**Background**

Owners of bench drill presses and light mills often hold small steel parts by hand or with loose clamps, and a snagging drill throws them. They need a low drill press machine vise that bolts to the table and stays there. We are an iron foundry with a machine shop. We can't roll threads, and our taps cover ordinary metric threads only.

**Goals**

- Take work up to 70 mm across, between jaws at least 65 mm wide that stand at least 15 mm above the surface the work lies on.
- Clamp with at least 2.5 kN from a 100 N pull on the handle, and stay tight when the hand lets go.
- Give that force with the vise in the middle of a flat table.
- Run through its whole travel in 30 s by hand.
- Let drills up to 25 mm break through the work without touching the vise, and let chips fall clear.
- Hold work parallel to the table within 0.1 mm in 100 mm.
- Grip steel for years. Worn gripping faces can be changed with common hand tools.

**Constraints**

- 20,000 a year, at a factory cost of about 12 euros.
- Table fixing: M10 bolts in T-slots 100 mm apart. The vise must shift at least 20 mm along the slots with the bolts in place.
- Base within 160 x 140 mm, and body no higher than 50 mm. The handle may reach beyond both in use.
- Mass up to 2 kg.
- Drill thrust up to 1.5 kN, carried through the work.
- A whole hand's pull of 200 N must not bend or break anything while the work sits midway across the jaws, even if only their top edge grips it.
- Exposed to chips, cutting oil and damp; the owner oils it now and then.

# The design

**What a hand can give**

Fingers near the end of a short handle pull 100 N at 55 to 60 mm, which is 5.5 to 6 N m. A whole hand pulls 200 N, but its middle sits nearer 50 mm, so the overload is 10 N m. I size for 6 N m and 3 kN, then check the overload.

**A handle over a flat table**

A fixed crossbar or wheel must clear the table all the way round. Even at the 50 mm height limit, a boss of 12 mm radius puts the screw axis no higher than 38 mm. A 38 mm arm gives 3.8 N m, or about 2 kN with the screw chosen below. That misses 2.5 kN.

So the handle is hinged on the screw's end. It reaches 64 mm from its rivet. In line with the screw it twirls for fast travel. Swung out square it gives leverage, and it is thrown over at each half turn to miss the table. Where it is clear of the base, it swings 114 degrees each way before its tang meets the floor of the fork.

**A pitch that is quick and still holds**

An M12 thread is tempting, since we own the tap. At 1.75 mm a turn, 70 mm takes 40 turns, or 40 s at one turn a second. A two-start thread with 6 mm lead is quick, but its lead angle of 10 degrees exceeds the friction angle of 8.5 degrees (friction 0.15), so the thread alone would not hold, and 5.5 N m would give only about 2.3 kN.

Tr12 x 3 covers the 80 mm stroke in 27 turns. Its lead angle is atan(3 / (3.14 x 10.5)) = 5.2 degrees, so it holds. Thread friction and lead cost 1.31 mm of effective radius and the tip about 0.61 mm, so 5.5 N m gives 5.5 / 0.00192 = 2.9 kN, and 6 N m gives about 3.1 kN.

The nut thread is cut straight into the base, single-pointed on the lathe. A separate nut would add a piece and its fixing, and the cost target argues against both. At full opening 12.4 mm of thread remain engaged, about four turns of 47 mm2 each. That makes 3,000 / 190 = 16 MPa, which greased iron takes.

**An open floor under the work**

With a closed floor, the point of a 25 mm drill, about 7.5 mm long, needs a recess at least that deep, and chips pack into it. Instead, the work lies on two ways, each about 19 mm wide and 23 mm above the table, with a 30 mm window between them.

The base is one grey iron casting, EN-GJL-250. Aluminium would need a separate nut and harder ways. The mass limit leaves room for iron, and a cored hollow below the ways keeps the whole vise at about 1.73 kg. The hollow ends with the window, so the boss stands on solid iron.

**Keeping the sliding jaw straight and down**

The jaw rides on the ways, and its 29.92 mm tongue runs in the window. Work gripped at the jaws' top edge sits 12.5 mm above the screw axis and tips the jaw back. A keeper plate under the tongue catches below the ways. The tongue is 8.85 mm deep and the ways are 8.8 mm thick, so the keeper is screwed up tight and still slides with 0.05 mm of play. With 0.2 mm, one side of 70 mm work gripped near the top edge could rise by 0.29 mm in 100 mm, nearly three times what the brief allows. Sliding jaws and bases are gauged and paired to keep the play between 0.03 and 0.05 mm. An adjustable gib would remove play, but it adds pieces and fitting time, not yet priced.

The keeper's worst case is the overload at full opening. The thrust is 10 / 0.00192, about 5.2 kN, and 5.2 kN x 12.5 mm over a 14.2 mm base gives 4.6 kN, half on each side. Bending at the screw holes is 2,300 x 7.75 / 52 = about 340 MPa. S355 strip 5 mm thick just carries that; 4 mm would bend. Well greased, at friction 0.1, the pull gives 10 / 0.00144 = 6.9 kN and about 455 MPa, so the keeper must be made thicker or of stronger steel.

**Pushing and pulling through one tip**

The screw's domed tip, R4.4, bears in a spherical socket, so it still seats when the jaw tips. To open, a groove in the tip draws on the dog of an M6 set screw, screwed up through the tongue. The groove leaves the dog 0.25 mm free on the pulling side and 1.25 mm on the other, so clamping thrust bypasses it. The neck in the groove is 5.8 mm across and carries 3,000 / 26.4 = 114 MPa.

**Faces that bite and can be changed**

Each jaw has a hardened C45 plate, 75 x 16.5 x 3.8 mm, with crossed grooves. Two M5 countersunk screws hold it, so once the vise is off the table, a hex key, to free and lift out the sliding jaw, and a cross screwdriver are enough to change it. Hardening two small plates costs less than hard jaws.

**How the pieces are made**

- Base and sliding jaw are sand cast, with 1.5 degrees of draft and about 2 to 3 mm of stock on milled faces. The base's sole is milled first, and the ways are cut from it. The bolt slots are cast open. The milled top of the fixed jaw is dot-peened with a warning in 3 mm letters, on two lines: "GRIP MIDWAY OR PACK OTHER END" and "BASE CAN CRACK AND FREE WORK".
- Jaw plates are blanked from 4 mm strip, coined, drilled, hardened and ground.
- The screw is turned from 42CrMo4 bar bought at about 30 HRC, so no quench can bend it after threading.
- The handle is turned from cold-drawn C45.
- The keeper is pierced and blanked from strip, then tumbled and pressed flat, as a burr or a bow would use up its play.

Bought parts are the plate screws, keeper screws with wave washers, the set screw and the hinge rivet.

**Order of assembly**

1. Pair a sliding jaw with each base by gauge, and screw a plate to each jaw.
2. Rivet the handle into the screw's fork over a shim.
3. Grease the runners and socket, and lower the tongue into the window.
4. Run the screw through the boss into the socket. Its 8.4 mm tip passes the nut's 9.2 mm core.
5. Shut the jaws and turn the vise over. Turn the set screw in until it touches, then back a quarter turn, but at most until flush, as a proud end would hold the keeper off the tongue.
6. Fit the keeper, which also stops the set screw from backing out.

**Check against the brief**

- Opening 80 mm, jaws 75 mm wide and standing 19 mm above the ways: met.
- Clamping force: 2.9 kN worked out at friction 0.15; to be tested.
- Staying tight: met by the lead angle; under vibration, to be tested.
- Full leverage over a flat table: met, with the handle thrown over each half turn.
- Travel time: 27 s at one turn a second; met.
- 25 mm drill: met, with 2.5 mm to spare each side when centred. Chips fall through the window, but over a closed table they gather in the hollow, which opens only 1.5 mm high at its ends; trials must show whether it needs an outlet.
- Parallel within 0.1 mm in 100 mm: missed for work narrower than about 50 mm gripped near the jaws' top edge, as one side can rise with the jaw by the keeper's 0.05 mm. Such work must be tapped down onto the ways as it is clamped, to be tested. This stays open: either a gib takes up the play, or the buyer, not yet asked, agrees to the tapping. On 70 mm work the same rise is 0.05 / 70, or 0.07 mm in 100 mm, which is within the limit on paper; this and free sliding with so little play are to be tested before release. Gripped lower: to be tested.
- Gripping faces: changeable, met; life, to be tested.
- M10 bolts at 100 mm: met by slots 12 mm wide. Shift is about 30 mm with 20 mm washers; met.
- Base 141 x 122 mm, body 42 mm high, 1.73 kg: met.
- Drill thrust: all 1.5 kN on 20 mm of one way's lip gives 1,500 x 7.5 / 258 = 44 MPa, of the iron's 250; met.
- 200 N pull: missed on paper, as the keeper has only a few per cent in hand at friction 0.15 and bends at 0.1; to be tested once it is changed. I estimate 100 MPa at the foot of the boss at 3 kN, so about 175 MPa here, or 230 at friction 0.1, of the iron's 250, and perhaps as much at the root of the fixed jaw when only its top edge grips; both must be worked out before release. The handle's tang bends at 200 x 45 / 26 = about 350 MPa, under the 500 or so of cold-drawn C45; the fork is still to be worked out.
- Chips, oil and damp: paint, plating and blackening cover most faces, but the bare ways need the owner's oil; to be tested.
- Cost: not costed. The thread in the casting, the missing gib and the unquenched screw serve it. Pairing the jaws with the bases and marking the warning add time, which must be priced before release.

Some weak spots remain. Work gripped at one end of the jaws needs a packing piece at the other, and without one, a full pull near full opening can crack the window's corner and free the work under the drill; each vise carries that warning on top of its fixed jaw. The hazard is not settled by that: the corner must be strengthened, or the buyer asked whether a warning is enough. The jaw can tip by about 0.2 degrees. It can yaw by 0.25 degrees, and by about 0.4 at full opening, where only 11 mm of the tongue is guided.

design.py (build123d, millimetres) builds the pieces and their assembly, and ends with product, the parts list, where each made piece names the folder of its shop programs. Its other words: bodies: what moves as one, the first standing still; joins: how the copies of a body hold; joints: a tree, each at 0 in the pose drawn; after: joints that move first; holds_by: the pair that keeps a setting, or hand, or load; stops: copies that meet at the end of a range; couples: gears, screws, belts and cables; order: each copy with the way it comes from, and how far; show: about six seconds of the product at work; set: formed after fitting; carries: the load of its use; yearly: how many are made in a year; spec: the ratings, loads, sizes and flows of such a product; lead: screwed in along its way.

FILE: design.py
"""Drill press vise, 75 mm jaws, 80 mm stroke. X runs along the lead screw from the fixed gripping face; heights are from the sole."""

from math import acos, atan2, cos, degrees, hypot, radians, sin, sqrt, tan

from build123d import *
from build123d.topology import topo_explore_connected_faces


JAW_W, JAW_TOP, STROKE = 75, 42, 80
AXIS_Z = 29.5
DRAFT = 1.5
LEAN = tan(radians(DRAFT))
BASE_STOCK, JAW_STOCK = 2.5, 2  # machining stock on the castings

# Jaw plates, ground from 4 mm strip
PLATE_T, PLATE_H = 3.8, 16.5
LEDGE_Z, PLATE_HOLE_Z = JAW_TOP - PLATE_H, JAW_TOP - PLATE_H / 2
PLATE_HOLE_Y = (-20.5, 20.5)
SERRATION_PITCH, SERRATION_ANGLE, SERRATION_DEPTH = 2.5, 30, 0.4
SINK_D = 11

# Small screws, ISO metric M5 and M6
M5, M5_PITCH, M5_CLEAR = 5, 0.8, 5.5
M6, M6_PITCH = 6, 1
HEAD_D, HEAD_RIM = 9.3, 0.55  # ISO 7046
HEAD_SUNK = (SINK_D - HEAD_D) / 2 - HEAD_RIM
PLATE_SCREW_L, KEEPER_SCREW_L, SET_SCREW_L = 10, 16, 12
DOG_D, DOG_L = 4, 1.5  # ISO 4028, short dog point
# tapped holes: diameter, pitch, depth of the tap, depth of the drill's shoulder
PLATE_TAP, KEEPER_TAP, SET_TAP = (M5, M5_PITCH, 9, 10.3), (M5, M5_PITCH, 13, 15), (M6, M6_PITCH, 14, 15.5)
DRILL_POINT, LEAD_IN = 140, 0.4

# Sliding jaw, from the seat of its plate
BAR_T = 9
LEDGE_T = 3
PAD_T, PAD_W, PAD_Z = 14, 60, 39
HUB_T, HUB_W = 16, 22
GATE_L, GATE_W, GATE_H, GATE_Y, GATE_Z = 14, 7, 0.5, 3, 18.5
SOCKET_D, SOCKET_DEPTH = 8.8, 12  # it ends in a half sphere

# Base
BASE_L, BASE_W, BASE_R, FLANGE_T = 141, 122, 7, 8
BASE_END = -120
BASE_X = BASE_END + BASE_L / 2
SLOT_L, SLOT_W, SLOT_SPAN_X, SLOT_SPAN_Y = 51, 12, 69, 100  # cast for M10 table bolts, ISO 273 coarse
DECK_W, DECK_Z = 68.5, 22.5
WAY_Z, WAY_TO, WAY_RAMP = 23, -5, 25
WAY_FROM = -95
HEEL_X = -STROKE - PLATE_T - PAD_T - 0.5  # the ways are milled clear to here
BOSS_L, BOSS_R, BOSS_TOP, BOSS_SLOPE = 20, 12, 41.5, 15
BOSS_FACE = BASE_END + BOSS_L
FIXED_FRONT, FIXED_BACK, BUTTRESS_W, BUTTRESS_Z = 2, 17, 60, 36.5
RIB_T, RIB_Z = 8, 20
BOSS_BLEND_R, BLEND_R, ROOT_R, CORNER_R, EDGE_R = 4, 3.5, 3, 1.5, 1
WINDOW_W, WINDOW_R = 30, 4.5
WINDOW_FROM, WINDOW_TO = -STROKE - PLATE_T - HUB_T, PLATE_T
RUN_OUT = 2  # the window's round corners stand out by this at the boss, so that the whole tongue gets in
RUNNER_Z = 14.2
RUNNER_W, RUNNER_R = 45, 6.5
CHUTE_FROM, CHUTE_TO, CHUTE_W, CHUTE_R, CHUTE_Z = -96, -17, 70, 14, 10  # the hollow flares at 45 degrees, clear of the window's corners
RELIEF_W, RELIEF_H = 49, 1.5

# Tongue of the sliding jaw
SIDE_PLAY, KEEPER_PLAY = 0.08, 0.05  # jaws and bases are paired by gauge for the keeper's play
TONGUE_W, TONGUE_Z = WINDOW_W - SIDE_PLAY, RUNNER_Z - KEEPER_PLAY
BEVEL_L, BEVEL_W = 1, 2.5  # on its rear corners

# Keeper
KEEPER_T = 5
KEEPER_L, KEEPER_W, KEEPER_R = 18, 41, 3
KEEPER_X, KEEPER_HOLES = LEDGE_T - KEEPER_L / 2, [(1, -10), (1, 10)]
WASHER_T = 0.5  # DIN 137 M5

# Lead screw, from its tip; thread ISO 2904 Tr12 x 3, right hand, ISO 2903 7H / 7e
LEAD_D, LEAD, LEAD_ANGLE, LEAD_ROOT, ROOT_W = 12, 3, 30, 8.5, 1.02  # cut with flat crests, not rolled
NUT_CORE, NUT_ROOT = 9.2, 12.5
NUT_MOUTH, NUT_MOUTH_ANGLE = 12.6, 120
NUT_END = BASE_END + (AXIS_Z + BASE_STOCK) * LEAN
LEAD_L, THREAD_FROM, THREAD_L = 129, 18, 96
TIP_D, TIP_L = 8.4, 17
COLLAR_L, GROOVE_W, GROOVE_D, GROOVE_R, END_PLAY = 4, 5.5, 5.8, 0.5, 0.25
CENTRE_DEPTH = 2  # 60 degree centre hole, which holds the grease of the seat
TIP_X = SOCKET_DEPTH - HUB_T
DOG_X = TIP_X - COLLAR_L - END_PLAY - DOG_D / 2
DOG_PLAY = M6_PITCH / 4  # under the floor of the groove
SET_SCREW_Z = AXIS_Z - GROOVE_D / 2 - DOG_PLAY - SET_SCREW_L
FORK_D, FORK_L, FORK_GAP, FORK_DEPTH = 11, 16, 4.2, 13
CHAMFER = 0.8

# Hinge rivet; its two heads lie within the round of the fork, and keep the tang from spreading it
RIVET_D, RIVET_HEAD, RIVET_SPAN, RIVET_FROM_END = 3, 5.2, 9.6, 5
RIVET_SINK = RIVET_HEAD + FORK_D - RIVET_SPAN
RIVET_HOLE, RIVET_EYE = 3.1, 3.2

# Handle, from its rivet
HANDLE_D, HANDLE_L, TANG_T, TANG_L = 10, 64, 4, 9

OPENING, SCREW_TURN, HANDLE_SWING = 75, 22.5, 107
JAW_AT = Pos(X=-OPENING - PLATE_T)
SCREW_AT = JAW_AT * Pos(TIP_X, 0, AXIS_Z) * Rot(X=SCREW_TURN) * Rot(Y=90) * Rot(Z=90)

FOOT = (Align.CENTER, Align.MIN)


def drafted(x0, x1, width, radius, z0, z1, draft=DRAFT):
    """A block with round corners that has the given outline at z0 and narrows toward z1."""
    with BuildPart(mode=Mode.PRIVATE) as block:
        with BuildSketch(Plane.XY.offset(z0)):
            with Locations(((x0 + x1) / 2, 0)):
                RectangleRounded(x1 - x0, width, radius)
        extrude(amount=abs(z1 - z0), dir=(0, 0, 1 if z1 > z0 else -1), taper=draft)
    return block.part


def corners(part, inside):
    """The sharp inside, or outside, edges of a part."""
    found = []
    for edge in part.edges():
        faces = [Face(f) for f in topo_explore_connected_faces(edge, part)]
        if len(faces) == 2:
            a, b = (f.normal_at(edge @ 0.5) for f in faces)
            if a.dot(b) < 0.99 and part.is_inside(edge @ 0.5 + (a - b) * 0.05) == inside:
                found.append(edge)
    return found


def base_hollow():
    """The cored room under the ways, and the shallow relief between the two feet."""
    with BuildPart(mode=Mode.PRIVATE) as hollow:
        add(drafted(WINDOW_FROM - 1, WINDOW_TO + 1, RUNNER_W + 2, RUNNER_R + 1, -BASE_STOCK, RUNNER_Z - BASE_STOCK))
        fillet(hollow.edges().group_by(Axis.Z)[-1], ROOT_R)
        add(drafted(CHUTE_FROM, CHUTE_TO, CHUTE_W, CHUTE_R, -BASE_STOCK, CHUTE_Z, draft=45))
        add(drafted(BASE_END - 10, BASE_END + BASE_L + 10, RELIEF_W, EDGE_R, -BASE_STOCK, RELIEF_H))
    return hollow.part


def base_casting():
    """The base as it leaves the sand, with stock on sole, runners, ways, window and fixed jaw."""
    sole, top, spread = -BASE_STOCK, JAW_TOP + BASE_STOCK, JAW_TOP * LEAN
    start, end = BASE_END - 8, BASE_END + BASE_L + 8
    with BuildPart() as casting:
        # flanges and deck
        with BuildSketch(Plane.YZ.offset(start)) as section:
            Trapezoid(DECK_W + 2 * DECK_Z * LEAN, DECK_Z, 90 - DRAFT, align=FOOT)
            with Locations((0, sole)):
                Rectangle(BASE_W + 10, FLANGE_T - sole, align=FOOT)
            fillet(section.vertices().group_by(Axis.Y)[-1], EDGE_R)
            fillet(section.vertices().group_by(Axis.Y)[1].sort_by(Axis.X)[1:3], BLEND_R)
        extrude(amount=end - start)
        with Locations((FIXED_BACK - CORNER_R * 2, 0, FLANGE_T)):
            Box(BASE_L, BASE_W, DECK_Z, align=(Align.MIN, Align.CENTER, Align.MIN), mode=Mode.SUBTRACT)
        # fixed jaw and its buttress
        add(drafted(FIXED_FRONT - spread, FIXED_BACK + spread, JAW_W + 2 * spread, CORNER_R + spread, 0, top))
        fillet(corners(casting.part, inside=True), ROOT_R)
        with BuildSketch(Plane.YZ.offset(end)) as section:
            Trapezoid(BUTTRESS_W + 2 * BUTTRESS_Z * LEAN, BUTTRESS_Z, 90 - DRAFT, align=FOOT)
            fillet(section.vertices().group_by(Axis.Y)[-1], CORNER_R)
        extrude(amount=PLATE_T - end)
        fillet(corners(casting.part, inside=True), CORNER_R)
        # a round-backed rib between the slots on each side
        with BuildPart(mode=Mode.PRIVATE) as rib:
            with BuildSketch(Plane((BASE_X, DECK_W / 2, RIB_Z), x_dir=(1, 0, 0), z_dir=(0, 1, -1))):
                SlotOverall(RIB_Z, RIB_T, rotation=90, align=(Align.MIN, Align.CENTER))
            extrude(amount=RIB_Z * 1.2, both=True)
            with Locations((BASE_X, DECK_W / 2 - 1, 0)):
                Box(RIB_Z, RIB_Z, DECK_Z, align=(Align.CENTER, Align.MIN, Align.MIN), mode=Mode.INTERSECT)
        add([rib.part, rib.part.mirror(Plane.XZ)])
        fillet(corners(casting.part, inside=True), ROOT_R)
        # screw boss
        with BuildPart(mode=Mode.PRIVATE) as boss:
            with BuildSketch(Plane.YZ.offset(start)):
                slope = radians(BOSS_SLOPE)
                flank = BOSS_TOP - BOSS_R * (1 - sin(slope)) - FLANGE_T
                with Locations((0, FLANGE_T)):
                    Trapezoid(2 * (BOSS_R * cos(slope) + flank * tan(slope)), flank, 90 - BOSS_SLOPE, align=FOOT)
                with Locations((0, BOSS_TOP - BOSS_R)):
                    Circle(BOSS_R)
            extrude(amount=2 * BOSS_L)
            split(bisect_by=Plane((BOSS_FACE, 0, DECK_Z), z_dir=(1, 0, LEAN)), keep=Keep.BOTTOM)
            fillet(boss.faces().sort_by(Axis.X)[-1].edges().sort_by(Axis.Z)[1:], EDGE_R)
        add(boss.part)
        fillet(corners(casting.part, inside=True), BOSS_BLEND_R)
        # outline, with a rounded rim
        add(drafted(BASE_END, BASE_END + BASE_L, BASE_W, BASE_R, sole, top + 1), mode=Mode.INTERSECT)
        edges = [(edge, edge.center()) for edge in corners(casting.part, inside=False)]
        fillet([edge for edge, at in edges if at.Z > 0 and (at.X < BOSS_FACE or at.X > FIXED_BACK + spread or abs(at.Y) > SLOT_SPAN_Y / 2)], EDGE_R)
        # bolt slots
        with BuildSketch(Plane.XY.offset(sole)):
            with Locations((BASE_X, 0)), GridLocations(SLOT_SPAN_X, SLOT_SPAN_Y, 2, 2):
                SlotOverall(SLOT_L, SLOT_W)
        extrude(amount=FLANGE_T - sole + 1, taper=-DRAFT, mode=Mode.SUBTRACT)
        fillet(casting.edges(Select.LAST).filter_by_position(Axis.Z, FLANGE_T - 0.1, FLANGE_T + 0.1), EDGE_R)
        # raised ways with ramped ends, and the window between them
        with BuildSketch(Plane.XZ):
            with Locations(((WAY_FROM + WAY_TO) / 2, WAY_Z - 2)):
                Trapezoid(WAY_TO - WAY_FROM + 4 / tan(radians(WAY_RAMP)), BASE_STOCK + 2, WAY_RAMP, align=FOOT)
        ways = extrude(amount=BASE_W / 2, both=True, mode=Mode.PRIVATE)
        add(ways & drafted(start, end, DECK_W + 2 * DECK_Z * LEAN, EDGE_R * 2, 0, top))
        window = drafted(WINDOW_FROM + BASE_STOCK, WINDOW_TO - BASE_STOCK - 1, WINDOW_W - 2 * BASE_STOCK + 1, WINDOW_R, WAY_Z + BASE_STOCK, sole)
        add(window, mode=Mode.SUBTRACT)
        add(base_hollow(), mode=Mode.SUBTRACT)
    return casting.part


def tapped(d, pitch, tap_depth, drill_depth):
    """A tapped hole from z = 0 downward, with a chamfered mouth and the drill's point."""
    core = (d - pitch) / 2
    with BuildPart(mode=Mode.PRIVATE) as hole:
        with BuildSketch(Plane.XZ):
            Polygon((0, 0), (0, -drill_depth - core / tan(radians(DRILL_POINT / 2))), (core, -drill_depth), (core, -tap_depth),
                    (d / 2, -tap_depth), (d / 2, -LEAD_IN), (d / 2 + LEAD_IN, 0), align=None)
        revolve(axis=Axis.Z)
    return hole.part


def thread_groove(root, mouth):
    """One turn of a trapezoidal groove about Z, from its root diameter to just past the diameter of its mouth."""
    depth = (mouth - root) / 2 * 1.1
    flare = abs(depth) * tan(radians(LEAD_ANGLE / 2))
    with BuildPart(mode=Mode.PRIVATE) as turn:
        with BuildLine() as path:
            Helix(LEAD, LEAD, root / 2)
        with BuildSketch(Plane.XZ):
            with Locations((root / 2, 0)):
                Polygon((0, -ROOT_W / 2), (depth, -ROOT_W / 2 - flare), (depth, ROOT_W / 2 + flare), (0, ROOT_W / 2), align=None)
        sweep(path=path.line, is_frenet=True)
    return turn.part.rotate(Axis.Z, 45)


def make_base():
    tapped_hole, turn = tapped(*PLATE_TAP), thread_groove(NUT_ROOT, NUT_CORE)
    with BuildPart() as base:
        add(base_casting())
        # sole, jaw top, ways, and the seat of the jaw plate
        split(bisect_by=Plane.XY)
        split(bisect_by=Plane.XY.offset(JAW_TOP), keep=Keep.BOTTOM)
        with BuildSketch(Plane.XZ):
            Polygon((HEEL_X, WAY_Z), (0, WAY_Z), (0, LEDGE_Z), (PLATE_T, LEDGE_Z), (PLATE_T, JAW_TOP), (HEEL_X, JAW_TOP), align=None)
        extrude(amount=BASE_W / 2, both=True, mode=Mode.SUBTRACT)
        # window that guides the tongue
        with BuildSketch():
            with Locations(((WINDOW_FROM + WINDOW_TO) / 2, 0)):
                RectangleRounded(WINDOW_TO - WINDOW_FROM, WINDOW_W, WINDOW_R)
            with Locations((WINDOW_FROM + WINDOW_R, 0)):
                SlotOverall(WINDOW_W + 2 * RUN_OUT, 2 * WINDOW_R, rotation=90)
        extrude(amount=JAW_TOP, mode=Mode.SUBTRACT)
        # runners for the keeper
        with BuildSketch():
            with Locations(((WINDOW_FROM + WINDOW_TO) / 2, 0)):
                RectangleRounded(WINDOW_TO - WINDOW_FROM, RUNNER_W, RUNNER_R)
        extrude(amount=RUNNER_Z, mode=Mode.SUBTRACT)
        # nut thread in the boss, ISO 2904 Tr12 x 3, in step with the lead screw
        core, mouth, cone = NUT_CORE / 2, NUT_MOUTH / 2, tan(radians(NUT_MOUTH_ANGLE / 2))
        with BuildSketch(Plane.XY.offset(AXIS_Z)):
            Polygon((BASE_END, 0), (WINDOW_FROM, 0), (WINDOW_FROM, core), (NUT_END + (mouth - core) / cone, core), (BASE_END, mouth + (NUT_END - BASE_END) * cone), align=None)
        revolve(axis=Axis((0, 0, AXIS_Z), (1, 0, 0)), mode=Mode.SUBTRACT)
        first = (SCREW_AT.position.X - THREAD_FROM - BOSS_FACE) // LEAD
        for k in range(BOSS_L // LEAD + 3):
            add(SCREW_AT * Pos(Z=-THREAD_FROM - (first + k + 0.5) * LEAD) * turn, mode=Mode.SUBTRACT)
        with Locations(*[Location((PLATE_T, y, PLATE_HOLE_Z), (0, -90, 0)) for y in PLATE_HOLE_Y]):
            add(tapped_hole, mode=Mode.SUBTRACT)
    return base.part


def jaw_casting():
    """The sliding jaw as it leaves the sand, parted at its front face, with stock on top, plate seat, bearing faces and tongue."""
    hub, pad = HUB_W / 2, PAD_W / 2
    back = [(LEDGE_T, pad + (LEDGE_T + PAD_T) * LEAN), (-PAD_T, pad), (-PAD_T, hub + HUB_T - PAD_T), (-HUB_T, hub)]
    with BuildPart() as casting:
        # the pad and the hub on the back
        with BuildSketch() as plan:
            Polygon(*back, *[(x, -y) for x, y in back[::-1]], align=None)
            fillet(plan.vertices().filter_by_position(Axis.X, -HUB_T, 0), JAW_STOCK)
        extrude(amount=JAW_TOP)
        split(bisect_by=Plane((-PAD_T, 0, PAD_Z), z_dir=(-LEAN, 0, 1)), keep=Keep.BOTTOM)
        fillet(casting.faces().sort_by(Axis.Z)[-1].edges().filter_by_position(Axis.X, -HUB_T - 1, 0), CORNER_R)
        # the bar
        with BuildSketch() as plan:
            with Locations((LEDGE_T, 0)):
                Trapezoid(JAW_W, LEDGE_T + BAR_T, 90 - DRAFT, rotation=90, align=FOOT)
            fillet(plan.vertices().group_by(Axis.X)[0], EDGE_R)
        extrude(amount=JAW_TOP + 2 * JAW_STOCK)
        fillet(corners(casting.part, inside=True), EDGE_R)
        # top and underside
        with BuildSketch(Plane.YZ.offset(LEDGE_T)):
            with Locations((0, WAY_Z - JAW_STOCK)):
                Rectangle(JAW_W + 10, JAW_TOP - WAY_Z + 2 * JAW_STOCK, align=FOOT)
        extrude(amount=LEDGE_T + HUB_T + 1, dir=(-1, 0, 0), taper=DRAFT, mode=Mode.INTERSECT)
        # the tongue, as long as the jaw
        with BuildSketch(Plane.YZ.offset(LEDGE_T)):
            with Locations((0, TONGUE_Z - JAW_STOCK)):
                RectangleRounded(TONGUE_W + 2 * JAW_STOCK, WAY_Z - TONGUE_Z + JAW_STOCK, JAW_STOCK, align=FOOT)
        extrude(amount=LEDGE_T + HUB_T, dir=(-1, 0, 0), taper=DRAFT)
        # stub of the ingate on the tongue
        with BuildSketch(Plane.YZ.offset(LEDGE_T)):
            with Locations((GATE_Y, GATE_Z)):
                SlotOverall(GATE_L, GATE_W)
        extrude(amount=GATE_H, taper=45)
    return casting.part


def make_sliding_jaw():
    plate_hole, keeper_hole, set_hole = (tapped(*sizes) for sizes in (PLATE_TAP, KEEPER_TAP, SET_TAP))
    with BuildPart() as jaw:
        add(jaw_casting())
        # top, bearing faces, and the tongue with its lead-in
        with BuildSketch(Plane.YZ) as section:
            with Locations((0, WAY_Z)):
                Rectangle(JAW_W + 10, JAW_TOP - WAY_Z, align=FOOT)
            with Locations((0, TONGUE_Z)):
                Rectangle(TONGUE_W, WAY_Z - TONGUE_Z, align=FOOT)
            chamfer(section.vertices().group_by(Axis.Y)[0], LEAD_IN)
        extrude(amount=HUB_T + 1, both=True, mode=Mode.INTERSECT)
        # rear corners of the tongue clear the round corners of the window
        with BuildSketch(Plane.XY.offset(TONGUE_Z)):
            with Locations((-HUB_T, TONGUE_W / 2), (-HUB_T, -TONGUE_W / 2)):
                Polygon((BEVEL_L, 0), (0, BEVEL_W), (-BEVEL_L, 0), (0, -BEVEL_W))
        extrude(amount=WAY_Z - TONGUE_Z, mode=Mode.SUBTRACT)
        # seat of the jaw plate
        with Locations((0, 0, LEDGE_Z)):
            Box(PLATE_T, JAW_W + 1, PLATE_H, align=(Align.MIN, Align.CENTER, Align.MIN), mode=Mode.SUBTRACT)
        with Locations(*[Location((0, y, PLATE_HOLE_Z), (0, 90, 0)) for y in PLATE_HOLE_Y]):
            add(plate_hole, mode=Mode.SUBTRACT)
        # socket; its spherical seat takes the thrust of the screw's domed tip, also when the jaw tips
        with BuildSketch(Plane.XY.offset(AXIS_Z)):
            with Locations((-HUB_T, 0)):
                SlotOverall(2 * SOCKET_DEPTH, SOCKET_D)
                RegularPolygon(SOCKET_D / 2 + LEAD_IN, 4)
            split(bisect_by=Plane.XZ)
        revolve(axis=Axis((0, 0, AXIS_Z), (1, 0, 0)), mode=Mode.SUBTRACT)
        # keeper screws and set screw enter from below
        with Locations(*[Location((KEEPER_X + x, y, TONGUE_Z), (180, 0, 0)) for x, y in KEEPER_HOLES]):
            add(keeper_hole, mode=Mode.SUBTRACT)
        add(Location((DOG_X, 0, TONGUE_Z), (180, 0, 0)) * set_hole, mode=Mode.SUBTRACT)
    return jaw.part


def serrated(height, thickness):
    """A strip of the jaws' width with crossed vee grooves; origin in the middle of that face, which looks along +Z."""
    step = SERRATION_PITCH / sin(radians(SERRATION_ANGLE))
    count = int((JAW_W + height / tan(radians(SERRATION_ANGLE))) / 2 / step)
    with BuildPart(mode=Mode.PRIVATE) as groove:
        with BuildSketch(Plane.YZ):
            Polygon((0, -SERRATION_DEPTH), (1, 1 - SERRATION_DEPTH), (-1, 1 - SERRATION_DEPTH), align=None)
        extrude(amount=JAW_W / 2, both=True)
    with BuildPart(mode=Mode.PRIVATE) as strip:
        Box(JAW_W, height, thickness, align=(Align.CENTER, Align.CENTER, Align.MAX))
        for angle in (SERRATION_ANGLE, -SERRATION_ANGLE):
            with Locations(*[Location((k * step, 0, 0), angle) for k in range(-count, count + 1)]):
                add(groove.part, mode=Mode.SUBTRACT)
    return strip.part


def make_jaw_plate():
    with BuildPart() as plate:
        add(serrated(PLATE_H, PLATE_T))
        with Locations(*[(x, 0) for x in PLATE_HOLE_Y]):
            CounterSinkHole(M5_CLEAR / 2, SINK_D / 2, counter_sink_angle=90)
    return plate.part


def lead_screw_outline():
    """Radius and z of the turned shape, from the rim of the domed tip to the forked end."""
    dome, tip, crest, fork = SOCKET_D / 2, TIP_D / 2, LEAD_D / 2, FORK_D / 2
    return [(tip, sqrt(dome**2 - tip**2) - dome), (tip, -TIP_L), (crest, -THREAD_FROM), (crest, FORK_L + 2 - LEAD_L),
            (fork, FORK_L - LEAD_L), (fork, CHAMFER - LEAD_L), (fork - CHAMFER, -LEAD_L)]


def make_lead_screw():
    """Origin at the pole of the domed tip; the screw lies along -Z, its hinge rivet along Y."""
    turn, outline = thread_groove(LEAD_ROOT, LEAD_D), lead_screw_outline()
    with BuildPart() as screw:
        with BuildSketch(Plane.XZ):
            with BuildLine():
                RadiusArc((0, 0), outline[0], SOCKET_D / 2)
                Polyline(*outline, (0, -LEAD_L), (0, 0))
            make_face()
            # centre hole, and the groove for the set screw's dog
            RegularPolygon(CENTRE_DEPTH, 3, rotation=-90, mode=Mode.SUBTRACT)
            with Locations((GROOVE_D / 2, -COLLAR_L)):
                RectangleRounded(TIP_D, GROOVE_W, GROOVE_R, align=(Align.MIN, Align.MAX), mode=Mode.SUBTRACT)
        revolve(axis=Axis.Z)
        # the last half turn of the thread runs out, and is drawn at full depth
        for k in range(THREAD_L // LEAD + 1):
            add(Pos(Z=-THREAD_FROM - k * LEAD) * turn, mode=Mode.SUBTRACT)
        # fork, and the rivet's hole, countersunk on both sides
        with Locations((0, 0, -LEAD_L)):
            Box(LEAD_D, FORK_GAP, 2 * FORK_DEPTH, mode=Mode.SUBTRACT)
        with Locations(*[Location((0, -side * FORK_D / 2, RIVET_FROM_END - LEAD_L), (side * 90, 0, 0)) for side in (1, -1)]):
            CounterSinkHole(RIVET_HOLE / 2, RIVET_SINK / 2, FORK_D / 2, counter_sink_angle=90)
    return screw.part


def make_handle():
    """Origin on the hinge rivet, which lies along Y; the rod lies along -Z."""
    with BuildPart() as handle:
        with BuildSketch(Plane.XY.offset(HANDLE_D / 2)):
            Circle(HANDLE_D / 2)
        extrude(amount=-HANDLE_L - HANDLE_D / 2)
        chamfer(handle.edges().sort_by(Axis.Z)[0], CHAMFER)
        # flat tang with a round end
        with Locations((0, TANG_T / 2 + HANDLE_D / 2, 0), (0, -TANG_T / 2 - HANDLE_D / 2, 0)):
            Box(2 * HANDLE_D, HANDLE_D, 2 * TANG_L, mode=Mode.SUBTRACT)
        with BuildSketch(Plane.XZ):
            Rectangle(2 * HANDLE_D, HANDLE_D, align=FOOT)
            Circle(HANDLE_D / 2, mode=Mode.SUBTRACT)
            Circle(RIVET_EYE / 2)
        extrude(amount=HANDLE_D, both=True, mode=Mode.SUBTRACT)
    return handle.part


def make_keeper():
    """Origin in the middle of the underside."""
    with BuildPart() as keeper:
        with BuildSketch():
            RectangleRounded(KEEPER_L, KEEPER_W, KEEPER_R)
            with Locations(*KEEPER_HOLES):
                Circle(M5_CLEAR / 2, mode=Mode.SUBTRACT)
        extrude(amount=KEEPER_T)
    return keeper.part


def make_plate_screw():
    """ISO 7046 M5 x 10, countersunk, cross recess; origin on top of the head."""
    with BuildPart() as screw:
        with BuildSketch(Plane.XZ):
            Polygon((0, 0), (0, -PLATE_SCREW_L), (M5 / 2 - 0.5, -PLATE_SCREW_L), (M5 / 2, 0.5 - PLATE_SCREW_L),
                    (M5 / 2, (M5 - HEAD_D) / 2 - HEAD_RIM), (HEAD_D / 2, -HEAD_RIM), (HEAD_D / 2, 0), align=None)
        revolve(axis=Axis.Z)
        for plane in (Plane.XZ, Plane.YZ):
            with BuildSketch(plane):
                Polygon((-2.6, 0), (-0.9, -2.8), (0.9, -2.8), (2.6, 0), align=None)
            extrude(amount=0.55, both=True, mode=Mode.SUBTRACT)
        Cone(0.6, 1.6, 2.8, align=(Align.CENTER, Align.CENTER, Align.MAX), mode=Mode.SUBTRACT)
    return screw.part


def make_keeper_screw():
    """ISO 7380 M5 x 16; origin under the head."""
    with BuildPart() as screw:
        with BuildSketch(Plane.XZ):
            with BuildLine():
                rest = Polyline((4.75, 0.4), (4.75, 0), (M5 / 2, 0), (M5 / 2, -KEEPER_SCREW_L), (0, -KEEPER_SCREW_L), (0, 2.75), (2, 2.75))
                RadiusArc(rest @ 1, rest @ 0, 5.5)
            make_face()
        revolve(axis=Axis.Z)
        with BuildSketch(screw.faces().sort_by(Axis.Z)[-1]):
            RegularPolygon(1.5, 6, major_radius=False)
        extrude(amount=-1.6, mode=Mode.SUBTRACT)
    return screw.part


def make_washer():
    """DIN 137 M5 wave washer, pressed flat."""
    with BuildPart() as washer:
        Cylinder(5, WASHER_T, align=(Align.CENTER, Align.CENTER, Align.MIN))
        Hole(2.65)
    return washer.part


def make_set_screw():
    """ISO 4028 M6 x 12; origin at the socket end, the dog points along +Z."""
    with BuildPart() as screw:
        Cylinder(M6 / 2, SET_SCREW_L - DOG_L, align=(Align.CENTER, Align.CENTER, Align.MIN))
        chamfer(screw.edges().filter_by(GeomType.CIRCLE), 0.6)
        Cylinder(DOG_D / 2, SET_SCREW_L, align=(Align.CENTER, Align.CENTER, Align.MIN))
        fillet(screw.edges().sort_by(Axis.Z)[-1], 0.2)
        with BuildSketch():
            RegularPolygon(1.5, 6, major_radius=False)
        extrude(amount=3.5, mode=Mode.SUBTRACT)
    return screw.part


def make_hinge_rivet():
    """Countersunk solid rivet 3 x 11, as set; origin in its middle."""
    end, neck = RIVET_SPAN / 2, (RIVET_SPAN - RIVET_HEAD + RIVET_D) / 2
    with BuildPart() as rivet:
        with BuildSketch(Plane.XZ):
            Polygon((0, -end), (RIVET_HEAD / 2, -end), (RIVET_D / 2, -neck), (RIVET_D / 2, neck), (RIVET_HEAD / 2, end), (0, end), align=None)
        revolve(axis=Axis.Z)
    return rivet.part


HINGE_AT = SCREW_AT * Pos(Z=RIVET_FROM_END - LEAD_L)
PLATES_AT = [Plane((0, 0, PLATE_HOLE_Z), x_dir=(0, 1, 0), z_dir=(-1, 0, 0)).location,
             Plane((-OPENING, 0, PLATE_HOLE_Z), x_dir=(0, 1, 0), z_dir=(1, 0, 0)).location]
KEEPER_AT = JAW_AT * Pos(KEEPER_X, 0, TONGUE_Z - KEEPER_T)

if __name__ == "__main__":
    plate, plate_screw, keeper_screw, washer = make_jaw_plate(), make_plate_screw(), make_keeper_screw(), make_washer()
    assembly = Compound(children=[
        Location() * make_base(),  # Base-1
        JAW_AT * make_sliding_jaw(),  # Sliding jaw-1
        *[at * plate for at in PLATES_AT],  # Jaw plate
        *[at * Pos(y, 0, -HEAD_SUNK) * plate_screw for at in PLATES_AT for y in PLATE_HOLE_Y],  # Plate screw
        SCREW_AT * make_lead_screw(),  # Lead screw-1
        HINGE_AT * Rot(Y=HANDLE_SWING) * make_handle(),  # Handle-1
        HINGE_AT * Rot(X=90) * make_hinge_rivet(),  # Hinge rivet-1
        JAW_AT * Pos(DOG_X, 0, SET_SCREW_Z) * make_set_screw(),  # Set screw-1
        KEEPER_AT * make_keeper(),  # Keeper-1
        *[KEEPER_AT * Pos(x, y, -WASHER_T) * washer for x, y in KEEPER_HOLES],  # Washer
        *[KEEPER_AT * Pos(x, y, -WASHER_T) * Rot(X=180) * keeper_screw for x, y in KEEPER_HOLES],  # Keeper screw
    ])

TURN_PER_MM = 360 / LEAD
CLOSED, OPEN = OPENING, OPENING - STROKE
FORK_FLOOR = FORK_DEPTH - RIVET_FROM_END
HANDLE_STOP = int(90 + degrees(acos(HANDLE_D / 2 / hypot(FORK_FLOOR, FORK_D / 2)) - atan2(FORK_D / 2, FORK_FLOOR)))  # the tang meets the floor of the fork
HANDLE_RANGE = [-HANDLE_STOP - HANDLE_SWING, HANDLE_STOP - HANDLE_SWING]
LAST_PULL = 160  # degrees of tightening with the handle swung out

product = {
    "name": "Drill press vise, 75 mm",
    "yearly": 20000,
    "pieces": {
        # both castings are grey iron EN-GJL-250, under the shop's plain name
        "Base": {"folder": "base", "material": "cast iron", "finish": "#0a5cc0 paint"},  # ways, window, runners, jaw top and threads are masked and stay bare; the warning is dot-peened on the jaw top
        "Sliding jaw": {"folder": "sliding_jaw", "material": "cast iron", "finish": "#0a5cc0 paint"},  # top, sliding faces and holes are masked and stay bare
        "Jaw plate": {"folder": "jaw_plate", "material": "steel C45", "finish": "blackened steel"},  # the ground faces are masked and stay bright
        "Lead screw": {"folder": "lead_screw", "material": "alloy steel 42CrMo4", "finish": "chrome"},  # pre-treated bar, 30 HRC as sold
        "Handle": {"folder": "handle", "material": "steel C45", "finish": "chrome"},  # cold-drawn bar, as sold
        "Keeper": {"folder": "keeper", "material": "structural steel S355", "finish": "blackened steel"},
        "Plate screw": {"bought": "ISO 7046 countersunk cross-recess screw M5 x 10", "material": "steel", "finish": "zinc steel", "grams": 1.8,
                        "threads": [{"male": True, "d": M5, "pitch": M5_PITCH, "from": [0, 0, -3], "to": [0, 0, -PLATE_SCREW_L]}]},
        "Set screw": {"bought": "ISO 4028 dog point set screw M6 x 12, 45H, with locking patch", "material": "hardened steel", "finish": "blackened steel", "grams": 1.7,
                      "threads": [{"male": True, "d": M6, "pitch": M6_PITCH, "from": [0, 0, 0], "to": [0, 0, SET_SCREW_L - DOG_L]}]},
        "Keeper screw": {"bought": "ISO7380 M5x16"},
        "Washer": {"bought": "DIN137 M5"},
        "Hinge rivet": {"bought": "countersunk solid steel rivet 3 x 11, 90 degree head", "material": "steel", "finish": "zinc steel", "grams": 0.7, "set": True},
    },
    "bodies": {
        "base": ["Base-1", "Jaw plate-1", "Plate screw-1", "Plate screw-2"],
        "jaw": ["Sliding jaw-1", "Jaw plate-2", "Plate screw-3", "Plate screw-4", "Set screw-1",
                "Keeper-1", "Washer-1", "Washer-2", "Keeper screw-1", "Keeper screw-2"],
        "screw": ["Lead screw-1", "Hinge rivet-1"],
        "handle": ["Handle-1"],
    },
    "joins": [["Hinge rivet-1", "Lead screw-1", "stake"]],  # the tail is upset into the second countersink, with a shim in the fork to leave the tang free
    "joints": [
        # the screw runs in the nut of the base, and its tip turns in the jaw;
        # over a table the handle is either held in line or thrown over at each half turn
        {"name": "screw", "type": "hinge", "on": "jaw", "moves": "screw", "at": [BOSS_FACE, 0, AXIS_Z], "axis": [1, 0, 0],
         "range": [OPEN * TURN_PER_MM, CLOSED * TURN_PER_MM], "after": {"handle": -HANDLE_SWING}},
        {"name": "jaw", "type": "slide", "on": "base", "moves": "jaw", "at": [-OPENING, 0, WAY_Z], "axis": [1, 0, 0], "range": [OPEN, CLOSED]},
        {"name": "handle", "type": "hinge", "on": "screw", "moves": "handle", "at": list(HINGE_AT.position), "axis": list(Plane(HINGE_AT).y_dir),
         "range": HANDLE_RANGE, "holds_by": "hand"},  # it swings freely; let go, its end drops the last few millimetres onto the table
    ],
    "couples": [{"follows": "jaw", "drive": "screw", "ratio": 1 / TURN_PER_MM, "between": ["Base-1", "Lead screw-1"]}],
    "stops": [
        {"joint": "jaw", "at": CLOSED, "between": ["Jaw plate-2", "Jaw plate-1"]},
        {"joint": "jaw", "at": OPEN, "between": ["Sliding jaw-1", "Base-1"]},
        *[{"joint": "handle", "at": end, "between": ["Handle-1", "Lead screw-1"]} for end in HANDLE_RANGE],
    ],
    "order": [
        {"put": ["Base-1"]},
        {"put": ["Jaw plate-1"], "from": [0, 0, 1], "travel": 25},
        {"put": ["Plate screw-1", "Plate screw-2"], "from": [-1, 0, 0], "travel": 20},
        {"group": "jaw", "steps": [
            {"put": ["Sliding jaw-1"]},
            {"put": ["Jaw plate-2"], "from": [1, 0, 0], "travel": 15},
            {"put": ["Plate screw-3", "Plate screw-4"], "from": [1, 0, 0], "travel": 20}]},
        {"put": ["@jaw"], "from": [0, 0, 1], "travel": 40},
        {"group": "screw", "steps": [
            {"put": ["Lead screw-1"]},
            {"put": ["Handle-1"], "from": [-1, 0, 0], "travel": 35},
            {"put": ["Hinge rivet-1"], "from": list(Plane(HINGE_AT).y_dir), "travel": 15}]},
        # thread, socket and runners are greased
        {"put": ["@screw"], "from": [-1, 0, 0], "travel": 45, "lead": LEAD, "at": [BOSS_FACE, 0, AXIS_Z]},
        # with the jaws shut, the set screw is turned in until its dog touches, then back a quarter turn, at most until flush; the keeper covers it
        {"put": ["Set screw-1"], "from": [0, 0, -1], "travel": 30},
        {"put": ["Keeper-1"], "from": [0, 0, -1], "travel": 20},
        {"put": ["Washer-1", "Washer-2"], "from": [0, 0, -1], "travel": 20},
        {"put": ["Keeper screw-1", "Keeper screw-2"], "from": [0, 0, -1], "travel": 35},
    ],
    "show": [
        {"move": {"handle": -HANDLE_SWING}, "seconds": 0.7},
        {"move": {"screw": CLOSED * TURN_PER_MM - LAST_PULL}, "seconds": 3.5, "steady": True},
        {"move": {"handle": 90 - HANDLE_SWING}, "seconds": 0.7},
        {"move": {"screw": CLOSED * TURN_PER_MM}, "seconds": 1.2},
    ],
    "carries": [{"on": ["Base-1"], "newtons": 1500}],  # thrust of the drill on the ways
    "spec": {
        "size": [None, BASE_W, JAW_TOP],
        "grams": 1730,
        "mates": [["Base-1", f"holes {SLOT_SPAN_Y}"]],  # two rows of slots, not round holes, for M10 table bolts
        "work": [{"drive": "screw", "by": "hand", "out": "jaw", "travel": STROKE, "newtons": 3000}],
        # the rated pull, 100 N on the handle
        "loads": [{"joint": "screw", "newton_metres": 6}, {"on": "Jaw plate-1", "newtons": 3000, "way": [1, 0, 0], "at": [0, 0, PLATE_HOLE_Z]}],
    },
}
